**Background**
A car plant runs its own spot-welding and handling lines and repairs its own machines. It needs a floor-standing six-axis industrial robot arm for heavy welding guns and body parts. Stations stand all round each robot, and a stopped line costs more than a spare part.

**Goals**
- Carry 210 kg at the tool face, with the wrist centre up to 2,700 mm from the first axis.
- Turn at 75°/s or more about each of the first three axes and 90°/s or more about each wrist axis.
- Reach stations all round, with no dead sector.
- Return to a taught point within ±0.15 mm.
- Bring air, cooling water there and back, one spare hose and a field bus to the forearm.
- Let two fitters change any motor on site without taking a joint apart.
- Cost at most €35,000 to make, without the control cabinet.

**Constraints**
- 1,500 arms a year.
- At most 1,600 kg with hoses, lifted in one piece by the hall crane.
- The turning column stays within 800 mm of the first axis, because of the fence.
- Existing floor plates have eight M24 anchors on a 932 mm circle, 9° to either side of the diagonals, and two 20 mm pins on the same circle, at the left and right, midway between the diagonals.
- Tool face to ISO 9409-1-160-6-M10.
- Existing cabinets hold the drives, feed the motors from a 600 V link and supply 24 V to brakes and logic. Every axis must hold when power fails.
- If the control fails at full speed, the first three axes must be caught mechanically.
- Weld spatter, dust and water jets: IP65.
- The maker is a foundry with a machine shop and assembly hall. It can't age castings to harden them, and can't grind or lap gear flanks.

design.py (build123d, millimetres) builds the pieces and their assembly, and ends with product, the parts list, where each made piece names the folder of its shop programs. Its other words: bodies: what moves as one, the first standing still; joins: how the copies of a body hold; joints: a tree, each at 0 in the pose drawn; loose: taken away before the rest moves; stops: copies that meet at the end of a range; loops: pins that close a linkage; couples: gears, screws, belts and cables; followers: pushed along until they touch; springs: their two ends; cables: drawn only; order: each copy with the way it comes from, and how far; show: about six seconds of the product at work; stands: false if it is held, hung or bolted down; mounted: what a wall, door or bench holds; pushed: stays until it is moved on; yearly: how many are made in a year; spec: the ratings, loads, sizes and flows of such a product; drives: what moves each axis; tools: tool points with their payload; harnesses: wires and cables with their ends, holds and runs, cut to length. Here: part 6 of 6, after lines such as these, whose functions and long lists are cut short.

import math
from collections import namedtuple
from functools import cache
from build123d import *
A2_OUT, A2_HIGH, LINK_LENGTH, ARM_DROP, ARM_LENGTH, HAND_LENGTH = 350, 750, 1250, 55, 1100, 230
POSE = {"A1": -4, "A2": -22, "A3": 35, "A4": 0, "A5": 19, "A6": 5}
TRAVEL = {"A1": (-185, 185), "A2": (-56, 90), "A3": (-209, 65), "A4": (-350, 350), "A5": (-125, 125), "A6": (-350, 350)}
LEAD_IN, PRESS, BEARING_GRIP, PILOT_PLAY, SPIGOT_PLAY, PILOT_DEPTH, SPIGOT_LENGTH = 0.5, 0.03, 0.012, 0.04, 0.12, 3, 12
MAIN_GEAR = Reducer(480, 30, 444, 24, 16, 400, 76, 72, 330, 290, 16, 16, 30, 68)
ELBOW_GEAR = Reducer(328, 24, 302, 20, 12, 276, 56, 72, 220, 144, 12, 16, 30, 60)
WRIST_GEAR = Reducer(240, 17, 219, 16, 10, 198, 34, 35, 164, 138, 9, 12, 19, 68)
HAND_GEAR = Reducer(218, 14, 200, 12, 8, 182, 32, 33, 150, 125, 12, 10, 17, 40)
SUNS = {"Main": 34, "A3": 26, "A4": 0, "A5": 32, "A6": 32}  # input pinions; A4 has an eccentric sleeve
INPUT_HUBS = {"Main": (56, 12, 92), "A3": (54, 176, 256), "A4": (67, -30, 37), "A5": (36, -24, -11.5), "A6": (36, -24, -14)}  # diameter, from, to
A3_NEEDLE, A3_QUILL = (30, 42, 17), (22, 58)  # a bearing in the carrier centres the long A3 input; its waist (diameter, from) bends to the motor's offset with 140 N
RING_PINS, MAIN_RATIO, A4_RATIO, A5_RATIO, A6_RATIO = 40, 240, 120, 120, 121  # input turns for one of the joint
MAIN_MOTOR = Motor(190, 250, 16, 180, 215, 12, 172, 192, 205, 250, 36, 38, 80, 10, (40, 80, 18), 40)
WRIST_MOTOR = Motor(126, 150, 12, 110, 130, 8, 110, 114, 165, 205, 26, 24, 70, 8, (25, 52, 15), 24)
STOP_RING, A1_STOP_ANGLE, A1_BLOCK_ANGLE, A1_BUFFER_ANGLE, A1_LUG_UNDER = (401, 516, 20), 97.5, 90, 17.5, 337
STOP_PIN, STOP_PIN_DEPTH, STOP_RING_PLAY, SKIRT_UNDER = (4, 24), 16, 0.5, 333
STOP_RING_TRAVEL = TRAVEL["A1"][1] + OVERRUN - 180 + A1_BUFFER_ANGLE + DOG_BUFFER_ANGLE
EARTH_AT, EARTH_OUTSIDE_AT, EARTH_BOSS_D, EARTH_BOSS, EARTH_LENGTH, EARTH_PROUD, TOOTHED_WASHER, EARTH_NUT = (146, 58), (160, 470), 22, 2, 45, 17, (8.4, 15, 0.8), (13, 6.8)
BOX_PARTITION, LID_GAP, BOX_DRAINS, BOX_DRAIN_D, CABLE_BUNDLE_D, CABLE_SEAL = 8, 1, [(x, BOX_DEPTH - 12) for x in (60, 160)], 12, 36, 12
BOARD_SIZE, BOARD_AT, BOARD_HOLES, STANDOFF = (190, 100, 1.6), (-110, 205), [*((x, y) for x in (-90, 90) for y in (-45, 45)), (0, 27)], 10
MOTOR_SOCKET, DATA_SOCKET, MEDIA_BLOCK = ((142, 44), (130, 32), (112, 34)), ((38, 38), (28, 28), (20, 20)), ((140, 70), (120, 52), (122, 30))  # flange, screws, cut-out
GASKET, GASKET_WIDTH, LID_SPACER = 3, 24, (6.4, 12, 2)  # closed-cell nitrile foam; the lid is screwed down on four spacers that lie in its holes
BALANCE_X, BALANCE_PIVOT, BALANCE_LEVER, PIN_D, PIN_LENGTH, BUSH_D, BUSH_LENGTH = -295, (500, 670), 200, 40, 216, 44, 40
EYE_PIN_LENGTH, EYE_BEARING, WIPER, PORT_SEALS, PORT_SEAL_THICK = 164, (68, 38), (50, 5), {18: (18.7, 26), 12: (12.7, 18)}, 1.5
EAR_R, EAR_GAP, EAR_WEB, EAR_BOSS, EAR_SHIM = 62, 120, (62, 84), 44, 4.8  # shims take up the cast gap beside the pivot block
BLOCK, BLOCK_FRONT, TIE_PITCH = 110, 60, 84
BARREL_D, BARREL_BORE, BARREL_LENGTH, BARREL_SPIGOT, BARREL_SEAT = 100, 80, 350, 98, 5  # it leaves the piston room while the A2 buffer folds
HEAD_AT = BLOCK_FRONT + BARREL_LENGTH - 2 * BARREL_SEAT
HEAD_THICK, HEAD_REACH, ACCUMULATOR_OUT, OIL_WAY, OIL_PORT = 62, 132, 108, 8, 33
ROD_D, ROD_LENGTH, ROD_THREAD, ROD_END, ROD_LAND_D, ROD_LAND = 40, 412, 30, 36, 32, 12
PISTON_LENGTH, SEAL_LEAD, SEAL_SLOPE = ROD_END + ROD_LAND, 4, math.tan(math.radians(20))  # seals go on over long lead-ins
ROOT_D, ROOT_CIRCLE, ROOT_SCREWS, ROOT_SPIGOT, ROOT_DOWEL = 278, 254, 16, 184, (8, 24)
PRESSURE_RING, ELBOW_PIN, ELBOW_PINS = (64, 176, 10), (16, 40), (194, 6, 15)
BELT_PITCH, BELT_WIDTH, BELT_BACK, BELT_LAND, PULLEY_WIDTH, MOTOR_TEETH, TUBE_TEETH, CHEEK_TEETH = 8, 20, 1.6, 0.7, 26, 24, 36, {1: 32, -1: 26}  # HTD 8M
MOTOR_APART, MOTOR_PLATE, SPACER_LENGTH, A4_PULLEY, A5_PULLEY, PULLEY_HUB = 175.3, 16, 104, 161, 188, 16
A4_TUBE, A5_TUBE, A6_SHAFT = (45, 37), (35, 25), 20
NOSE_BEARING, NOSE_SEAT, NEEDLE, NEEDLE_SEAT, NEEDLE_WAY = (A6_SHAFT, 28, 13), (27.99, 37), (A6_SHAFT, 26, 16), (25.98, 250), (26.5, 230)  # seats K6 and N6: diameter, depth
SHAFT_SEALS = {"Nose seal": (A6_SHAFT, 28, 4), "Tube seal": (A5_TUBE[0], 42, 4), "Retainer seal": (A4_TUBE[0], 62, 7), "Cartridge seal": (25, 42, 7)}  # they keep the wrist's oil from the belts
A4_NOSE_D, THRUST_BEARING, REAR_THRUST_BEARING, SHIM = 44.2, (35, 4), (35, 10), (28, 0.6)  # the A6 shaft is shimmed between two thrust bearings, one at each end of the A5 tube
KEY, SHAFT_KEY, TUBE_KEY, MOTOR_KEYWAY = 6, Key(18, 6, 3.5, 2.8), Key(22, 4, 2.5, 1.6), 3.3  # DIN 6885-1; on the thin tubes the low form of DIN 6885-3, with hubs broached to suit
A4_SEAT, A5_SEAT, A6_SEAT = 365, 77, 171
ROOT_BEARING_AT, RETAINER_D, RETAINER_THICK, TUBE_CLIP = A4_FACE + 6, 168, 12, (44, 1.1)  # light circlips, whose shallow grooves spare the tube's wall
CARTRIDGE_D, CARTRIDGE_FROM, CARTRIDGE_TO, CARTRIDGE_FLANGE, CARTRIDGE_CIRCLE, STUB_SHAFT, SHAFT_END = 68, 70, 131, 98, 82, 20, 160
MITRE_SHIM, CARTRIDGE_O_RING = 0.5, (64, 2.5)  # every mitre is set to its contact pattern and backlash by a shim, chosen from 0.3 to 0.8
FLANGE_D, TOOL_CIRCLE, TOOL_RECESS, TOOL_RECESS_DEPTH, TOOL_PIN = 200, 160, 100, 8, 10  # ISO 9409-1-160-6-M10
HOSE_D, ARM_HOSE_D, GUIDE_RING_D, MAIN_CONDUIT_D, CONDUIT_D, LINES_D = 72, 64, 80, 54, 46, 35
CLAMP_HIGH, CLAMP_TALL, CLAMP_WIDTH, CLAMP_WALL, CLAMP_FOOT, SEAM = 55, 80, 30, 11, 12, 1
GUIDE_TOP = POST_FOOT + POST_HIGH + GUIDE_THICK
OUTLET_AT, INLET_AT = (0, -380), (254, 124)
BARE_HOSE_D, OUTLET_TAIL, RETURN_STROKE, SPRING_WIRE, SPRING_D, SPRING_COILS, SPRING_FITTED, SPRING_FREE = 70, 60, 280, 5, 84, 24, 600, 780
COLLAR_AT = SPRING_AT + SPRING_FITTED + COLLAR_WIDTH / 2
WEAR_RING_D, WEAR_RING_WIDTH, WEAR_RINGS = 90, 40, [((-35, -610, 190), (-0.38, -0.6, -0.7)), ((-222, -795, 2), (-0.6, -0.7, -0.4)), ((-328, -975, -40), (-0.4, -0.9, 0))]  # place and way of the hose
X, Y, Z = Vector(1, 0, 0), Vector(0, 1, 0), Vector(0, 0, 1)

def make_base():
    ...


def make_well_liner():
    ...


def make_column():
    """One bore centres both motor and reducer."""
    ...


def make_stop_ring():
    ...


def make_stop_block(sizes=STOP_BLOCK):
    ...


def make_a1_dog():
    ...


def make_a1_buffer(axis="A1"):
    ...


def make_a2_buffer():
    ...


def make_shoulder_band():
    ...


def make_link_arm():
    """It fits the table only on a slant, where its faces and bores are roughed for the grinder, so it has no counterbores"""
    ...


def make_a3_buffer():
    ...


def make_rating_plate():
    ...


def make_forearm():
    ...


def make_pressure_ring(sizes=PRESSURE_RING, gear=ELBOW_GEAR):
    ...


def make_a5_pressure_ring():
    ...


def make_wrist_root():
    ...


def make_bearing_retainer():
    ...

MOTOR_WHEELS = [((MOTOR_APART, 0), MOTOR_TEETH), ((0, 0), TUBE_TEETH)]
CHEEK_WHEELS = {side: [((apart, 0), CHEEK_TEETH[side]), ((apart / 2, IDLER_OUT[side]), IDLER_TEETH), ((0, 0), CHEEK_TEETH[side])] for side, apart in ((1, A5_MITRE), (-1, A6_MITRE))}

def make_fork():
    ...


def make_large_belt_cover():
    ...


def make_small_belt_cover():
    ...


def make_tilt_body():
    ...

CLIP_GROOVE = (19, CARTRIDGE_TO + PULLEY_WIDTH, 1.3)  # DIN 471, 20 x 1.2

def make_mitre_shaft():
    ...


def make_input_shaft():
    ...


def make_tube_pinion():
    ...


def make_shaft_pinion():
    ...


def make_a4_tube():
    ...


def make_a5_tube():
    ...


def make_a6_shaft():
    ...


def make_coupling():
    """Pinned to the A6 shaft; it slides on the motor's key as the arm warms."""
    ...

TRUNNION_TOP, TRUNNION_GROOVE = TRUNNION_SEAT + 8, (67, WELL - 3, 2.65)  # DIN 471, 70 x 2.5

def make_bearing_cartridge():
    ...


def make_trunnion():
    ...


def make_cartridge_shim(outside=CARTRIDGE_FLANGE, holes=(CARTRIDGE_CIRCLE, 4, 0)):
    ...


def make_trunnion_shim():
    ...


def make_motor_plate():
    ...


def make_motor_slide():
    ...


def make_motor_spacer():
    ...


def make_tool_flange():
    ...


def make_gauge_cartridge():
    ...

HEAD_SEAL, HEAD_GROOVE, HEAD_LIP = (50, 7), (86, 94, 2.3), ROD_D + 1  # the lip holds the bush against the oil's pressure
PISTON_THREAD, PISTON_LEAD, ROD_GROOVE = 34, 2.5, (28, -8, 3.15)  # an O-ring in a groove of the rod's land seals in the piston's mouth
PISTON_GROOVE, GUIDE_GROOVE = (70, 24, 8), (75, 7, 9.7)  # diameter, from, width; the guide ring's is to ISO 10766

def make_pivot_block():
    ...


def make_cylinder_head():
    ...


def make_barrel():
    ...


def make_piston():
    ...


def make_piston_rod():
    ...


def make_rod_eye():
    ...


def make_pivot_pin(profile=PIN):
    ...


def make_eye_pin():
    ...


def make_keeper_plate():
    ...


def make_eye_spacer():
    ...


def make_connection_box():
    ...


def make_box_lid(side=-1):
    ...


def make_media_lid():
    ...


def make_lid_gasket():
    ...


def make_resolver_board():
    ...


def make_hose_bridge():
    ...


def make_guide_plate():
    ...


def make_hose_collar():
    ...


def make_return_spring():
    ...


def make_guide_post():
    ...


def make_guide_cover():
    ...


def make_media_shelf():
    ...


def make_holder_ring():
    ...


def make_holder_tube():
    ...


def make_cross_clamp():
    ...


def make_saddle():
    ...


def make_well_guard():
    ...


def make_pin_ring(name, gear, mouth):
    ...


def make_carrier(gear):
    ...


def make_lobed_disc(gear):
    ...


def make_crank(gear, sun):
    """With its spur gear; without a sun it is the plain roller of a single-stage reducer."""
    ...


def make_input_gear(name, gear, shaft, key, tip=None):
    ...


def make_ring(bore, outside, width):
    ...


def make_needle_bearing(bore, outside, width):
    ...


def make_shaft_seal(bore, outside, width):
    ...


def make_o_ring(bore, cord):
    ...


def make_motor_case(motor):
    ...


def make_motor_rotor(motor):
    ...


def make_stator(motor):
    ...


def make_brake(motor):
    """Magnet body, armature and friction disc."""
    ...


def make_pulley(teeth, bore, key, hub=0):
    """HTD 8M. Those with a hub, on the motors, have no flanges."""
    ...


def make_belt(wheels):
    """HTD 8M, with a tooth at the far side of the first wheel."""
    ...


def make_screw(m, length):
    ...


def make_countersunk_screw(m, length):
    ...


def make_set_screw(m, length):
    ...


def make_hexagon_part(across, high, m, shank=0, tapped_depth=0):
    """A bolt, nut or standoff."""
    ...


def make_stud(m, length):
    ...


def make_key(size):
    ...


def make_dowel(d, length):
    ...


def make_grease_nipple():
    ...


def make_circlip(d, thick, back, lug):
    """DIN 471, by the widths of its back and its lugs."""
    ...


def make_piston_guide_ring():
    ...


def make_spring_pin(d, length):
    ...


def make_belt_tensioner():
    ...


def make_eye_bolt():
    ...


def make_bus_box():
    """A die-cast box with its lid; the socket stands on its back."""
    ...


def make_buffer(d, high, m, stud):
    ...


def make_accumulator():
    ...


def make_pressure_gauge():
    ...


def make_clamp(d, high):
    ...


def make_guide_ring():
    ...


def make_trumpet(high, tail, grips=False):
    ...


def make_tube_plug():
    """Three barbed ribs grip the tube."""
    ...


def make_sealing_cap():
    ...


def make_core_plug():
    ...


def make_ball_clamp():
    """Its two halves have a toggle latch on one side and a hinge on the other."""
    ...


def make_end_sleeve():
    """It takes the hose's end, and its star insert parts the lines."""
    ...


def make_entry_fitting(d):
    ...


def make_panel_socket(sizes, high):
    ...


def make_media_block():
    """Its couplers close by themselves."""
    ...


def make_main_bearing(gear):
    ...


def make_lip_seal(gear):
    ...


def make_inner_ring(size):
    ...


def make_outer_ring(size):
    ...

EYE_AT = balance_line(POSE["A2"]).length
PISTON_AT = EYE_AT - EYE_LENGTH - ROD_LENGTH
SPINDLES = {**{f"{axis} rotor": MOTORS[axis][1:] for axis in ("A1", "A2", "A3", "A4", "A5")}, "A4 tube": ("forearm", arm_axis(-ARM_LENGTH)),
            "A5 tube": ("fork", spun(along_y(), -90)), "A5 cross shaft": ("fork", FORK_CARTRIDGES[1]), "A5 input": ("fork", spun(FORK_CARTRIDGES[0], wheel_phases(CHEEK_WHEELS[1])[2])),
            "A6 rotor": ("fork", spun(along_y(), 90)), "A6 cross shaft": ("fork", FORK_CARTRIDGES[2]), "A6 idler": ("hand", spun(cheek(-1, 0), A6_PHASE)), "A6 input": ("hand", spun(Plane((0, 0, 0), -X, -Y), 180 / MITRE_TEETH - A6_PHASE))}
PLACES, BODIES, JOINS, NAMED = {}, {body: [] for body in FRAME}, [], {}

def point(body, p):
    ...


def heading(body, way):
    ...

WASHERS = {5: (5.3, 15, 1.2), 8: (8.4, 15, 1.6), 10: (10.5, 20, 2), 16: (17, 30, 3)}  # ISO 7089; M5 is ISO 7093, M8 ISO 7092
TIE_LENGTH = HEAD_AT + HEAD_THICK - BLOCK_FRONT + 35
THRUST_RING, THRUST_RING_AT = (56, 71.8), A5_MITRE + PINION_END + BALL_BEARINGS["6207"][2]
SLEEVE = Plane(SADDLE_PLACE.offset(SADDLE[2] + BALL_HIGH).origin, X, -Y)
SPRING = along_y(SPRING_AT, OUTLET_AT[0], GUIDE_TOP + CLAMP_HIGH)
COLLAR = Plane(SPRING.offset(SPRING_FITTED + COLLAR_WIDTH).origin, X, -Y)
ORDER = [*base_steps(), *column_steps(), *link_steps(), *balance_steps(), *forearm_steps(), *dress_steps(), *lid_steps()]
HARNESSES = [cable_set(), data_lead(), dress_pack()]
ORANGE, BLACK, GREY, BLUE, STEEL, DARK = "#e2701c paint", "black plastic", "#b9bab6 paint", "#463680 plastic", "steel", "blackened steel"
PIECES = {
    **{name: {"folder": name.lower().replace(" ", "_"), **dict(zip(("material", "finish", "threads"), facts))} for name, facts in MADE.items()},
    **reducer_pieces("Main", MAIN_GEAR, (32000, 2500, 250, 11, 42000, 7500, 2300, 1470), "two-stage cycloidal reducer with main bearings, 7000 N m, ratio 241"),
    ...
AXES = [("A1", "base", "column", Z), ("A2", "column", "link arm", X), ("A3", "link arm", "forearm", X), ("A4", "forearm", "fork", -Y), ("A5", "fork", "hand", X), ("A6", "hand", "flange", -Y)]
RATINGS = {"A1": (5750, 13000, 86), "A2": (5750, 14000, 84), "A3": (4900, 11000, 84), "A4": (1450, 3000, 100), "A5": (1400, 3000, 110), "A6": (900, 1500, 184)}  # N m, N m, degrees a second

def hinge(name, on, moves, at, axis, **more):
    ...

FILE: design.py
def geared(follows, drive, ratio, name, part="crank", number=1):
    """Where the pin ring is the output, it turns against the input in a two-stage reducer and with it in a single-stage one."""
    return {"follows": follows, "drive": drive, "ratio": ratio, "between": [f"{name} input gear-{number}", f"{name} {part}-{number}"], "unit": True}


def belted(follows, drive, belt_copy):
    return {"follows": follows, "drive": drive, "between": [NAMED[follows + " pulley"], NAMED[drive + " pulley"]], "belt": belt_copy}


def mitred(follows, drive, gear=None):
    return {"follows": follows, "drive": drive, "ratio": -1, "between": [gear or NAMED[follows], NAMED[drive]]}


def copies(name, piece):
    return [place * piece for place in PLACES[name]]


if __name__ == "__main__":
    assembly = Compound(children=[
        *copies("Base", make_base()),  # Base
        *copies("Column", make_column()),  # Column
        *copies("Shoulder band", make_shoulder_band()),  # Shoulder band
        *copies("Link arm", make_link_arm()),  # Link arm
        *copies("Forearm", make_forearm()),  # Forearm
        *copies("Wrist root", make_wrist_root()),  # Wrist root
        *copies("Fork", make_fork()),  # Fork
        *copies("Large belt cover", make_large_belt_cover()),  # Large belt cover
        *copies("Small belt cover", make_small_belt_cover()),  # Small belt cover
        *copies("Tilt body", make_tilt_body()),  # Tilt body
        *copies("Tool flange", make_tool_flange()),  # Tool flange
        *copies("Mitre shaft", make_mitre_shaft()),  # Mitre shaft
        *copies("Input shaft", make_input_shaft()),  # Input shaft
        *copies("Tube pinion", make_tube_pinion()),  # Tube pinion
        *copies("Shaft pinion", make_shaft_pinion()),  # Shaft pinion
        *copies("A4 tube", make_a4_tube()),  # A4 tube
        *copies("A5 tube", make_a5_tube()),  # A5 tube
        *copies("A6 shaft", make_a6_shaft()),  # A6 shaft
        *copies("Coupling", make_coupling()),  # Coupling
        *copies("Bearing cartridge", make_bearing_cartridge()),  # Bearing cartridge
        *copies("Trunnion", make_trunnion()),  # Trunnion
        *copies("Motor plate", make_motor_plate()),  # Motor plate
        *copies("Motor spacer", make_motor_spacer()),  # Motor spacer
        *copies("Stop block", make_stop_block()),  # Stop block
        *copies("Gauge cartridge", make_gauge_cartridge()),  # Gauge cartridge
        *copies("Pivot block", make_pivot_block()),  # Pivot block
        *copies("Cylinder head", make_cylinder_head()),  # Cylinder head
        *copies("Barrel", make_barrel()),  # Barrel
        *copies("Piston", make_piston()),  # Piston
        *copies("Piston rod", make_piston_rod()),  # Piston rod
        *copies("Rod eye", make_rod_eye()),  # Rod eye
        *copies("Pivot pin", make_pivot_pin()),  # Pivot pin
        *copies("Connection box", make_connection_box()),  # Connection box
        *copies("Box lid", make_box_lid()),  # Box lid
        *copies("Lid gasket", make_lid_gasket()),  # Lid gasket
        *copies("Resolver board", make_resolver_board()),  # Resolver board
        *copies("Hose bridge", make_hose_bridge()),  # Hose bridge
        *copies("Guide plate", make_guide_plate()),  # Guide plate
        *copies("Guide post", make_guide_post()),  # Guide post
        *copies("Guide cover", make_guide_cover()),  # Guide cover
        *copies("Media shelf", make_media_shelf()),  # Media shelf
        *copies("Holder ring", make_holder_ring()),  # Holder ring
        *copies("Holder tube", make_holder_tube()),  # Holder tube
        *copies("Cross clamp", make_cross_clamp()),  # Cross clamp
        *copies("Saddle", make_saddle()),  # Saddle
        *copies("Well guard", make_well_guard()),  # Well guard
        *copies("Stop ring", make_stop_ring()),  # Stop ring
        *copies("Pressure ring", make_pressure_ring()),  # Pressure ring
        *copies("A1 dog", make_a1_dog()),  # A1 dog
        *copies("Eye pin", make_eye_pin()),  # Eye pin
        *copies("Motor slide", make_motor_slide()),  # Motor slide
        *copies("Media lid", make_media_lid()),  # Media lid
        *copies("Well liner", make_well_liner()),  # Well liner
        *copies("A1 buffer", make_a1_buffer()),  # A1 buffer
        *copies("A2 buffer", make_a2_buffer()),  # A2 buffer
        *copies("Keeper plate", make_keeper_plate()),  # Keeper plate
        *copies("Eye spacer", make_eye_spacer()),  # Eye spacer
        *copies("Bearing retainer", make_bearing_retainer()),  # Bearing retainer
        *copies("A5 pressure ring", make_a5_pressure_ring()),  # A5 pressure ring
        *copies("Cartridge shim", make_cartridge_shim()),  # Cartridge shim
        *copies("Rating plate", make_rating_plate()),  # Rating plate
        *copies("Trunnion shim", make_trunnion_shim()),  # Trunnion shim
        *copies("Hose collar", make_hose_collar()),  # Hose collar
        *copies("Return spring", make_return_spring()),  # Return spring
        *copies("Main pin ring", make_pin_ring("Main", MAIN_GEAR, 20)),  # Main pin ring
        *copies("Main main bearing", make_main_bearing(MAIN_GEAR)),  # Main main bearing
        *copies("Main lip seal", make_lip_seal(MAIN_GEAR)),  # Main lip seal
        *copies("Main O-ring", make_o_ring(MAIN_GEAR.spigot - 4.8, 3)),  # Main O-ring
        *copies("Main carrier", make_carrier(MAIN_GEAR)),  # Main carrier
        *copies("Main lobed disc", make_lobed_disc(MAIN_GEAR)),  # Main lobed disc
        *copies("Main crank", make_crank(MAIN_GEAR, SUNS["Main"])),  # Main crank
        *copies("Main input gear", make_input_gear("Main", MAIN_GEAR, MAIN_MOTOR.shaft, MAIN_MOTOR.key)),  # Main input gear
        *copies("A3 pin ring", make_pin_ring("A3", ELBOW_GEAR, ELBOW_GEAR.carrier)),  # A3 pin ring
        *copies("A3 main bearing", make_main_bearing(ELBOW_GEAR)),  # A3 main bearing
        *copies("A3 lip seal", make_lip_seal(ELBOW_GEAR)),  # A3 lip seal
        *copies("A3 O-ring", make_o_ring(ELBOW_GEAR.spigot - 4.8, 3)),  # A3 O-ring
        *copies("A3 carrier", make_carrier(ELBOW_GEAR)),  # A3 carrier
        *copies("A3 lobed disc", make_lobed_disc(ELBOW_GEAR)),  # A3 lobed disc
        *copies("A3 crank", make_crank(ELBOW_GEAR, SUNS["A3"])),  # A3 crank
        *copies("A3 input gear", make_input_gear("A3", ELBOW_GEAR, MAIN_MOTOR.shaft, MAIN_MOTOR.key)),  # A3 input gear
        *copies("A4 pin ring", make_pin_ring("A4", WRIST_GEAR, 48)),  # A4 pin ring
        *copies("A4 main bearing", make_main_bearing(WRIST_GEAR)),  # A4 main bearing
        *copies("A4 lip seal", make_lip_seal(WRIST_GEAR)),  # A4 lip seal
        *copies("A4 O-ring", make_o_ring(WRIST_GEAR.spigot - 4.8, 3)),  # A4 O-ring
        *copies("A4 carrier", make_carrier(WRIST_GEAR)),  # A4 carrier
        *copies("A4 lobed disc", make_lobed_disc(WRIST_GEAR)),  # A4 lobed disc
        *copies("A4 crank", make_crank(WRIST_GEAR, SUNS["A4"])),  # A4 crank
        *copies("A4 input gear", make_input_gear("A4", WRIST_GEAR, A4_NOSE_D, KEY)),  # A4 input gear
        *copies("A5 pin ring", make_pin_ring("A5", WRIST_GEAR, 28)),  # A5 pin ring
        *copies("A5 main bearing", make_main_bearing(WRIST_GEAR)),  # A5 main bearing
        *copies("A5 lip seal", make_lip_seal(WRIST_GEAR)),  # A5 lip seal
        *copies("A5 O-ring", make_o_ring(WRIST_GEAR.spigot - 4.8, 3)),  # A5 O-ring
        *copies("A5 carrier", make_carrier(WRIST_GEAR)),  # A5 carrier
        *copies("A5 lobed disc", make_lobed_disc(WRIST_GEAR)),  # A5 lobed disc
        *copies("A5 crank", make_crank(WRIST_GEAR, SUNS["A5"])),  # A5 crank
        *copies("A5 input gear", make_input_gear("A5", WRIST_GEAR, STUB_SHAFT, KEY)),  # A5 input gear
        *copies("A6 pin ring", make_pin_ring("A6", HAND_GEAR, 34)),  # A6 pin ring
        *copies("A6 main bearing", make_main_bearing(HAND_GEAR)),  # A6 main bearing
        *copies("A6 lip seal", make_lip_seal(HAND_GEAR)),  # A6 lip seal
        *copies("A6 O-ring", make_o_ring(HAND_GEAR.spigot - 4.8, 3)),  # A6 O-ring
        *copies("A6 carrier", make_carrier(HAND_GEAR)),  # A6 carrier
        *copies("A6 lobed disc", make_lobed_disc(HAND_GEAR)),  # A6 lobed disc
        *copies("A6 crank", make_crank(HAND_GEAR, SUNS["A6"])),  # A6 crank
        *copies("A6 input gear", make_input_gear("A6", HAND_GEAR, STUB_SHAFT, KEY, CARTRIDGE_TO - A6_SEAT)),  # A6 input gear
        *copies("Main motor case", make_motor_case(MAIN_MOTOR)),  # Main motor case
        *copies("Main motor stator", make_stator(MAIN_MOTOR)),  # Main motor stator
        *copies("Main motor rotor", make_motor_rotor(MAIN_MOTOR)),  # Main motor rotor
        *copies("Main motor brake", make_brake(MAIN_MOTOR)),  # Main motor brake
        *copies("Main motor bearing", make_ring(*MAIN_MOTOR.bearing)),  # Main motor bearing
        *copies("Main motor resolver", make_ring(*MAIN_MOTOR.bearing[:2], 14)),  # Main motor resolver
        *copies("Wrist motor case", make_motor_case(WRIST_MOTOR)),  # Wrist motor case
        *copies("Wrist motor stator", make_stator(WRIST_MOTOR)),  # Wrist motor stator
        *copies("Wrist motor rotor", make_motor_rotor(WRIST_MOTOR)),  # Wrist motor rotor
        *copies("Wrist motor brake", make_brake(WRIST_MOTOR)),  # Wrist motor brake
        *copies("Wrist motor bearing", make_ring(*WRIST_MOTOR.bearing)),  # Wrist motor bearing
        *copies("Wrist motor resolver", make_ring(*WRIST_MOTOR.bearing[:2], 14)),  # Wrist motor resolver
        *copies("Bearing 6005 inner", make_inner_ring("6005")),  # Bearing 6005 inner
        *copies("Bearing 6005 outer", make_outer_ring("6005")),  # Bearing 6005 outer
        *copies("Bearing 6007 inner", make_inner_ring("6007")),  # Bearing 6007 inner
        *copies("Bearing 6007 outer", make_outer_ring("6007")),  # Bearing 6007 outer
        *copies("Bearing 6207 inner", make_inner_ring("6207")),  # Bearing 6207 inner
        *copies("Bearing 6207 outer", make_outer_ring("6207")),  # Bearing 6207 outer
        *copies("Bearing 6009 inner", make_inner_ring("6009")),  # Bearing 6009 inner
        *copies("Bearing 6009 outer", make_outer_ring("6009")),  # Bearing 6009 outer
        *copies("Bearing 6014 inner", make_inner_ring("6014")),  # Bearing 6014 inner
        *copies("Bearing 6014 outer", make_outer_ring("6014")),  # Bearing 6014 outer
        *copies("Needle bearing", make_needle_bearing(*NEEDLE)),  # Needle bearing
        *copies("Nose bearing", make_needle_bearing(*NOSE_BEARING)),  # Nose bearing
        *copies("Motor pulley", make_pulley(MOTOR_TEETH, WRIST_MOTOR.shaft, WRIST_MOTOR.key, PULLEY_HUB)),  # Motor pulley
        *copies("A4 pulley", make_pulley(TUBE_TEETH, A4_TUBE[0], KEY)),  # A4 pulley
        *copies("A5 pulley", make_pulley(TUBE_TEETH, A5_TUBE[0], KEY)),  # A5 pulley
        *copies("Large cheek pulley", make_pulley(CHEEK_TEETH[1], STUB_SHAFT, KEY)),  # Large cheek pulley
        *copies("Cheek pulley", make_pulley(CHEEK_TEETH[-1], STUB_SHAFT, KEY)),  # Cheek pulley
        *copies("Motor belt", make_belt(MOTOR_WHEELS)),  # Motor belt
        *copies("A5 belt", make_belt(CHEEK_WHEELS[1])),  # A5 belt
        *copies("A6 belt", make_belt(CHEEK_WHEELS[-1])),  # A6 belt
        *copies("Key", make_key(SHAFT_KEY)),  # Key
        *copies("Low key", make_key(TUBE_KEY)),  # Low key
        *copies("Dowel", make_dowel(*ROOT_DOWEL)),  # Dowel
        *copies("Thrust bearing", make_ring(A6_SHAFT + 0.1, *THRUST_BEARING)),  # Thrust bearing
        *copies("Rear thrust bearing", make_ring(A6_SHAFT + 0.1, *REAR_THRUST_BEARING)),  # Rear thrust bearing
        *copies("Shim", make_ring(A6_SHAFT + 0.1, *SHIM)),  # Shim
        *copies("Circlip", make_circlip(CLIP_GROOVE[0], 1.2, 2.6, 4)),  # Circlip
        *copies("Trunnion circlip", make_circlip(TRUNNION_GROOVE[0], 2.5, 6.6, 8.1)),  # Trunnion circlip
        *copies("Belt tensioner", make_belt_tensioner()),  # Belt tensioner
        *copies("Thrust ring", make_ring(*THRUST_RING, A4_SEAT - WRIST_GEAR.tail - THRUST_RING_AT)),  # Thrust ring
        *copies("Pinion shim", make_ring(*THRUST_RING, MITRE_SHIM)),  # Pinion shim
        *copies("Tube circlip", make_circlip(TUBE_CLIP[0], 1, 3.5, 5)),  # Tube circlip
        *copies("Cartridge O-ring", make_o_ring(*CARTRIDGE_O_RING)),  # Cartridge O-ring
        *copies("Nose seal", make_shaft_seal(*SHAFT_SEALS["Nose seal"])),  # Nose seal
        *copies("Tube seal", make_shaft_seal(*SHAFT_SEALS["Tube seal"])),  # Tube seal
        *copies("Retainer seal", make_shaft_seal(*SHAFT_SEALS["Retainer seal"])),  # Retainer seal
        *copies("Cartridge seal", make_shaft_seal(*SHAFT_SEALS["Cartridge seal"])),  # Cartridge seal
        *copies("Main input seal", make_shaft_seal(INPUT_HUBS["Main"][0], MAIN_GEAR.bore, 8)),  # Main input seal
        *copies("A3 input seal", make_shaft_seal(A3_NEEDLE[0], ELBOW_GEAR.bore, 8)),  # A3 input seal
        *copies("A3 input bearing", make_needle_bearing(*A3_NEEDLE)),  # A3 input bearing
        *copies("Rod O-ring", make_o_ring(ROD_GROOVE[0], 2.5)),  # Rod O-ring
        *copies("Washer M10", make_ring(*WASHERS[10])),  # Washer M10
        *copies("Washer M5", make_ring(*WASHERS[5])),  # Washer M5
        *copies("Washer M8", make_ring(*WASHERS[8])),  # Washer M8
        *copies("Lid spacer", make_ring(*LID_SPACER)),  # Lid spacer
        *copies("Pin 6x30", make_spring_pin(6, 30)),  # Pin 6x30
        *copies("Pin 6x40", make_spring_pin(6, 40)),  # Pin 6x40
        *copies("Pin 4x24", make_spring_pin(*STOP_PIN)),  # Pin 4x24
        *copies("Pin 16x40", make_spring_pin(*ELBOW_PIN)),  # Pin 16x40
        *copies("Sealing cap", make_sealing_cap()),  # Sealing cap
        *copies("Core plug", make_core_plug()),  # Core plug
        *copies("Oil plug", make_set_screw(18, 10)),  # Oil plug
        *copies("A3 buffer", make_a3_buffer()),  # A3 buffer
        *copies("A5 buffer", make_buffer(40, 6, 6, 10)),  # A5 buffer
        *copies("Bush", make_ring(PIN_D + 0.06, BUSH_D + PRESS, BUSH_LENGTH)),  # Bush
        *copies("Rod seal", make_ring(ROD_D - 1, HEAD_SEAL[0] + 0.6, HEAD_SEAL[1])),  # Rod seal
        *copies("Piston seal", make_ring(PISTON_GROOVE[0], BARREL_BORE + 1.6, PISTON_GROOVE[2] - 1)),  # Piston seal
        *copies("Piston guide ring", make_piston_guide_ring()),  # Piston guide ring
        *copies("Rod wiper", make_ring(ROD_D - 0.6, WIPER[0] + 0.2, WIPER[1])),  # Rod wiper
        *copies("Eye bearing", make_ring(PIN_D, *EYE_BEARING)),  # Eye bearing
        *copies("Pivot shim", make_ring(PIN_D + 0.1, 50, EAR_SHIM)),  # Pivot shim
        *copies("Grease nipple", make_grease_nipple()),  # Grease nipple
        *copies("Bonded seal M18", make_ring(*PORT_SEALS[18], PORT_SEAL_THICK)),  # Bonded seal M18
        *copies("Bonded seal M12", make_ring(*PORT_SEALS[12], PORT_SEAL_THICK)),  # Bonded seal M12
        *copies("Barrel O-ring", make_o_ring(87, 3)),  # Barrel O-ring
        *copies("Tie rod", make_stud(12, TIE_LENGTH)),  # Tie rod
        *copies("Nut M12", make_hexagon_part(18, 10.8, 12, tapped_depth=10.8)),  # Nut M12
        *copies("Earth stud", make_stud(8, EARTH_LENGTH)),  # Earth stud
        *copies("Nut M8", make_hexagon_part(*EARTH_NUT, 8, tapped_depth=EARTH_NUT[1])),  # Nut M8
        *copies("Toothed washer", make_ring(*TOOTHED_WASHER)),  # Toothed washer
        *copies("Accumulator", make_accumulator()),  # Accumulator
        *copies("Pressure gauge", make_pressure_gauge()),  # Pressure gauge
        *copies("Fill valve", make_hexagon_part(17, 22, 12, 10)),  # Fill valve
        *copies("Head plug", make_set_screw(12, 10)),  # Head plug
        *copies("Hose clamp", make_clamp(ARM_HOSE_D, CLAMP_HIGH)),  # Hose clamp
        *copies("Guide ring", make_guide_ring()),  # Guide ring
        *copies("Main conduit clamp", make_clamp(MAIN_CONDUIT_D, CLAMP_HIGH)),  # Main conduit clamp
        *copies("Conduit clamp", make_clamp(CONDUIT_D, CLAMP_HIGH)),  # Conduit clamp
        *copies("Outlet trumpet", make_trumpet(CLAMP_HIGH, OUTLET_TAIL)),  # Outlet trumpet
        *copies("Inlet trumpet", make_trumpet(CLAMP_TALL, 36, grips=True)),  # Inlet trumpet
        *copies("Tube plug", make_tube_plug()),  # Tube plug
        *copies("Ball clamp", make_ball_clamp()),  # Ball clamp
        *copies("End sleeve", make_end_sleeve()),  # End sleeve
        *copies("Conduit fitting", make_entry_fitting(MAIN_CONDUIT_D)),  # Conduit fitting
        *copies("Cable seal", make_ring(CABLE_BUNDLE_D, MAIN_CONDUIT_D + 2.4, CABLE_SEAL)),  # Cable seal
        *copies("Line clamp", make_clamp(LINES_D, CLAMP_HIGH)),  # Line clamp
        *copies("Motor socket", make_panel_socket(MOTOR_SOCKET, 29)),  # Motor socket
        *copies("Data socket", make_panel_socket(DATA_SOCKET, 24)),  # Data socket
        *copies("Media block", make_media_block()),  # Media block
        *copies("Standoff", make_hexagon_part(5.5, STANDOFF, 3, 6, 7)),  # Standoff
        *copies("Eye bolt", make_eye_bolt()),  # Eye bolt
        *copies("Bus box", make_bus_box()),  # Bus box
        *copies("Blanking screw", make_hexagon_part(24, 10, 16, 45)),  # Blanking screw
        *copies("Washer M16", make_ring(*WASHERS[16])),  # Washer M16
        *copies("Set screw M6", make_set_screw(6, 8)),  # Set screw M6
        *copies("Set screw M10x10", make_set_screw(10, 10)),  # Set screw M10x10
        *copies("Countersunk screw", make_countersunk_screw(6, 16)),  # Countersunk screw
        *copies("Screw M3x6", make_screw(3, 6)),  # Screw M3x6
        *copies("Screw M4x10", make_screw(4, 10)),  # Screw M4x10
        *copies("Screw M5x12", make_screw(5, 12)),  # Screw M5x12
        *copies("Screw M5x16", make_screw(5, 16)),  # Screw M5x16
        *copies("Screw M6x10", make_screw(6, 10)),  # Screw M6x10
        *copies("Screw M6x12", make_screw(6, 12)),  # Screw M6x12
        *copies("Screw M6x16", make_screw(6, 16)),  # Screw M6x16
        *copies("Screw M6x20", make_screw(6, 20)),  # Screw M6x20
        *copies("Screw M6x25", make_screw(6, 25)),  # Screw M6x25
        *copies("Screw M6x35", make_screw(6, 35)),  # Screw M6x35
        *copies("Screw M8x20", make_screw(8, 20)),  # Screw M8x20
        *copies("Screw M8x25", make_screw(8, 25)),  # Screw M8x25
        *copies("Screw M8x30", make_screw(8, 30)),  # Screw M8x30
        *copies("Screw M8x35", make_screw(8, 35)),  # Screw M8x35
        *copies("Screw M8x40", make_screw(8, 40)),  # Screw M8x40
        *copies("Screw M8x45", make_screw(8, 45)),  # Screw M8x45
        *copies("Screw M8x130", make_screw(8, 130)),  # Screw M8x130
        *copies("Screw M10x20", make_screw(10, 20)),  # Screw M10x20
        *copies("Screw M10x30", make_screw(10, 30)),  # Screw M10x30
        *copies("Screw M10x40", make_screw(10, 40)),  # Screw M10x40
        *copies("Screw M10x45", make_screw(10, 45)),  # Screw M10x45
        *copies("Screw M10x80", make_screw(10, 80)),  # Screw M10x80
        *copies("Screw M12x35", make_screw(12, 35)),  # Screw M12x35
        *copies("Screw M12x45", make_screw(12, 45)),  # Screw M12x45
        *copies("Screw M12x50", make_screw(12, 50)),  # Screw M12x50
        *copies("Screw M16x35", make_screw(16, 35)),  # Screw M16x35
        *copies("Screw M16x55", make_screw(16, 55)),  # Screw M16x55
        *copies("Screw M16x60", make_screw(16, 60)),  # Screw M16x60
        *copies("Screw M16x70", make_screw(16, 70)),  # Screw M16x70
    ])

product = {
    "name": "Six-axis industrial robot, 210 kg",
    "yearly": 1500,
    "pieces": PIECES,
    "bodies": BODIES,
    "joins": JOINS,
    "joints": [*(hinge(name, on, moves, (0, 0, 0), axis, range=[end - POSE[name] for end in TRAVEL[name]]) for name, on, moves, axis in AXES),
               *(hinge(name, on, name, axis.origin, axis.z_dir) for name, (on, axis) in SPINDLES.items()),
               hinge("trailing stop", "base", "stop ring", (0, 0, A1_LUG_UNDER - STOP_RING[2]), Z, range=[-STOP_RING_TRAVEL, STOP_RING_TRAVEL]),
               hinge("balance swing", "column", "cylinder", (0, 0, 0), X),
               {"name": "balance stroke", "type": "slide", "on": "cylinder", "moves": "piston", "at": point("piston", (0, 0, HEAD_AT)), "axis": heading("piston", Z),
                "range": [BLOCK_FRONT - BARREL_SEAT + PISTON_LENGTH - PISTON_AT, HEAD_AT + BARREL_SEAT - PISTON_AT]},
               {"name": "hose return", "type": "slide", "on": "forearm", "moves": "collar", "at": point("collar", COLLAR.origin), "axis": heading("collar", -Y), "range": [0, RETURN_STROKE]},
               {"name": "guard", "type": "slide", "on": "base", "moves": "guard", "at": point("guard", (0, 0, 0)), "axis": [0, -1, 0], "range": [0, 600], "loose": True}],
    "stops": [{"joint": "hose return", "at": end, "between": ["Hose collar-1", "Guide plate-1"]} for end in (0, RETURN_STROKE)],

    "springs": [{"copy": "Return spring-1", "from": ["forearm", point("forearm", SPRING.origin)], "to": ["collar", point("collar", SPRING.offset(SPRING_FITTED).origin)]}],
    "followers": [{"joint": "trailing stop", "between": ["A1 dog-1", "A1 buffer-1", "A1 buffer-2"], "pushed": True}],
    "loops": [{"between": ["piston", "link arm"], "at": point("piston", (0, 0, EYE_AT)), "axis": heading("piston", X)}],
    "couples": [geared("A1 rotor", "A1", MAIN_RATIO, "Main"), geared("A2 rotor", "A2", -MAIN_RATIO, "Main", "pin ring", 2), geared("A3 rotor", "A3", MAIN_RATIO, "A3"),
                geared("A4 tube", "A4", A4_RATIO, "A4", "pin ring"), belted("A4 rotor", "A4 tube", "Motor belt-1"),
                geared("A5 input", "A5", -A5_RATIO, "A5", "pin ring"), belted("A5 cross shaft", "A5 input", "A5 belt-1"), mitred("A5 tube", "A5 cross shaft", "Tube pinion-1"), belted("A5 rotor", "A5 tube", "Motor belt-2"),
                geared("A6 input", "A6", A6_RATIO, "A6"), mitred("A6 idler", "A6 input"), belted("A6 cross shaft", "A6 idler", "A6 belt-1"), mitred("A6 rotor", "A6 cross shaft", "Shaft pinion-1")],
    "drives": [{"joint": axis, "by": NAMED[axis], "rated": rated, "peak": peak, "speed": speed, "brake": True, **({"with": "A4"} if axis in ("A5", "A6") else {})}
               for axis, (rated, peak, speed) in RATINGS.items()],
    "tools": [{"on": "Tool flange-1", "at": point("flange", (0, -HAND_LENGTH, 0)), "payload_kg": 210}],
    "harnesses": HARNESSES,
    "cables": [{"d": BARE_HOSE_D, "finish": BLUE, "through": [
        *(["forearm", point("forearm", (x, y, GUIDE_TOP + z)), heading("forearm", way)] for x, y, z, way in ((*INLET_AT, CLAMP_TALL, Y), (INLET_AT[0], 300, CLAMP_HIGH, Y), (INLET_AT[0] / 2, 425, CLAMP_HIGH, -X))),
        *([body, point(body, (0, y, GUIDE_TOP + CLAMP_HIGH)), heading(body, -Y)] for body, y in (("collar", COLLAR_AT), ("forearm", OUTLET_AT[1] - 30))),
        *(["forearm", point("forearm", at), heading("forearm", way)] for at, way in WEAR_RINGS),
        *(["flange", point("flange", SLEEVE.offset(z).origin), heading("flange", -Y)] for z in (-110, -10))]},
        *({"d": WEAR_RING_D, "finish": "#4a4a4e plastic", "through": [["forearm", point("forearm", Vector(at) + Vector(way) * side * WEAR_RING_WIDTH / 2), heading("forearm", way)] for side in (-1, 1)]}
          for at, way in WEAR_RINGS)],
    "order": ORDER,
    "show": [{"move": {"A1": 45, "A2": 48, "A3": -18, "A4": 0, "A5": 28, "A6": 30}, "seconds": 1.5},
             {"move": {"A1": 45, "A2": 76, "A3": -45, "A4": 0, "A5": 27, "A6": 30}, "seconds": 0.8},
             {"move": {"A1": 0, "A2": 20, "A3": -50, "A4": 40, "A5": -40, "A6": -40}, "seconds": 1.4},
             {"move": {"A1": -60, "A2": 55, "A3": -45, "A4": -35, "A5": 35, "A6": 20}, "seconds": 1.4},
             {"move": dict.fromkeys(POSE, 0), "seconds": 1.4}],
    "mounted": ["Base-1"],
    "stands": False,
    "spec": {"grams": 1267000, "volts": 600, "ip": 65, "mates": [["Tool flange-1", f"PCD {TOOL_CIRCLE}"]],
             "loads": [{"in": "Barrel-1", "bar": 160}],
             "flows": [{"of": "oil", "bar": 160, "in": point("cylinder", (0, OIL_PORT, HEAD_AT - 10)), "out": point("cylinder", (0, ACCUMULATOR_OUT, HEAD_AT + 20)), "bore": 6}]},
}
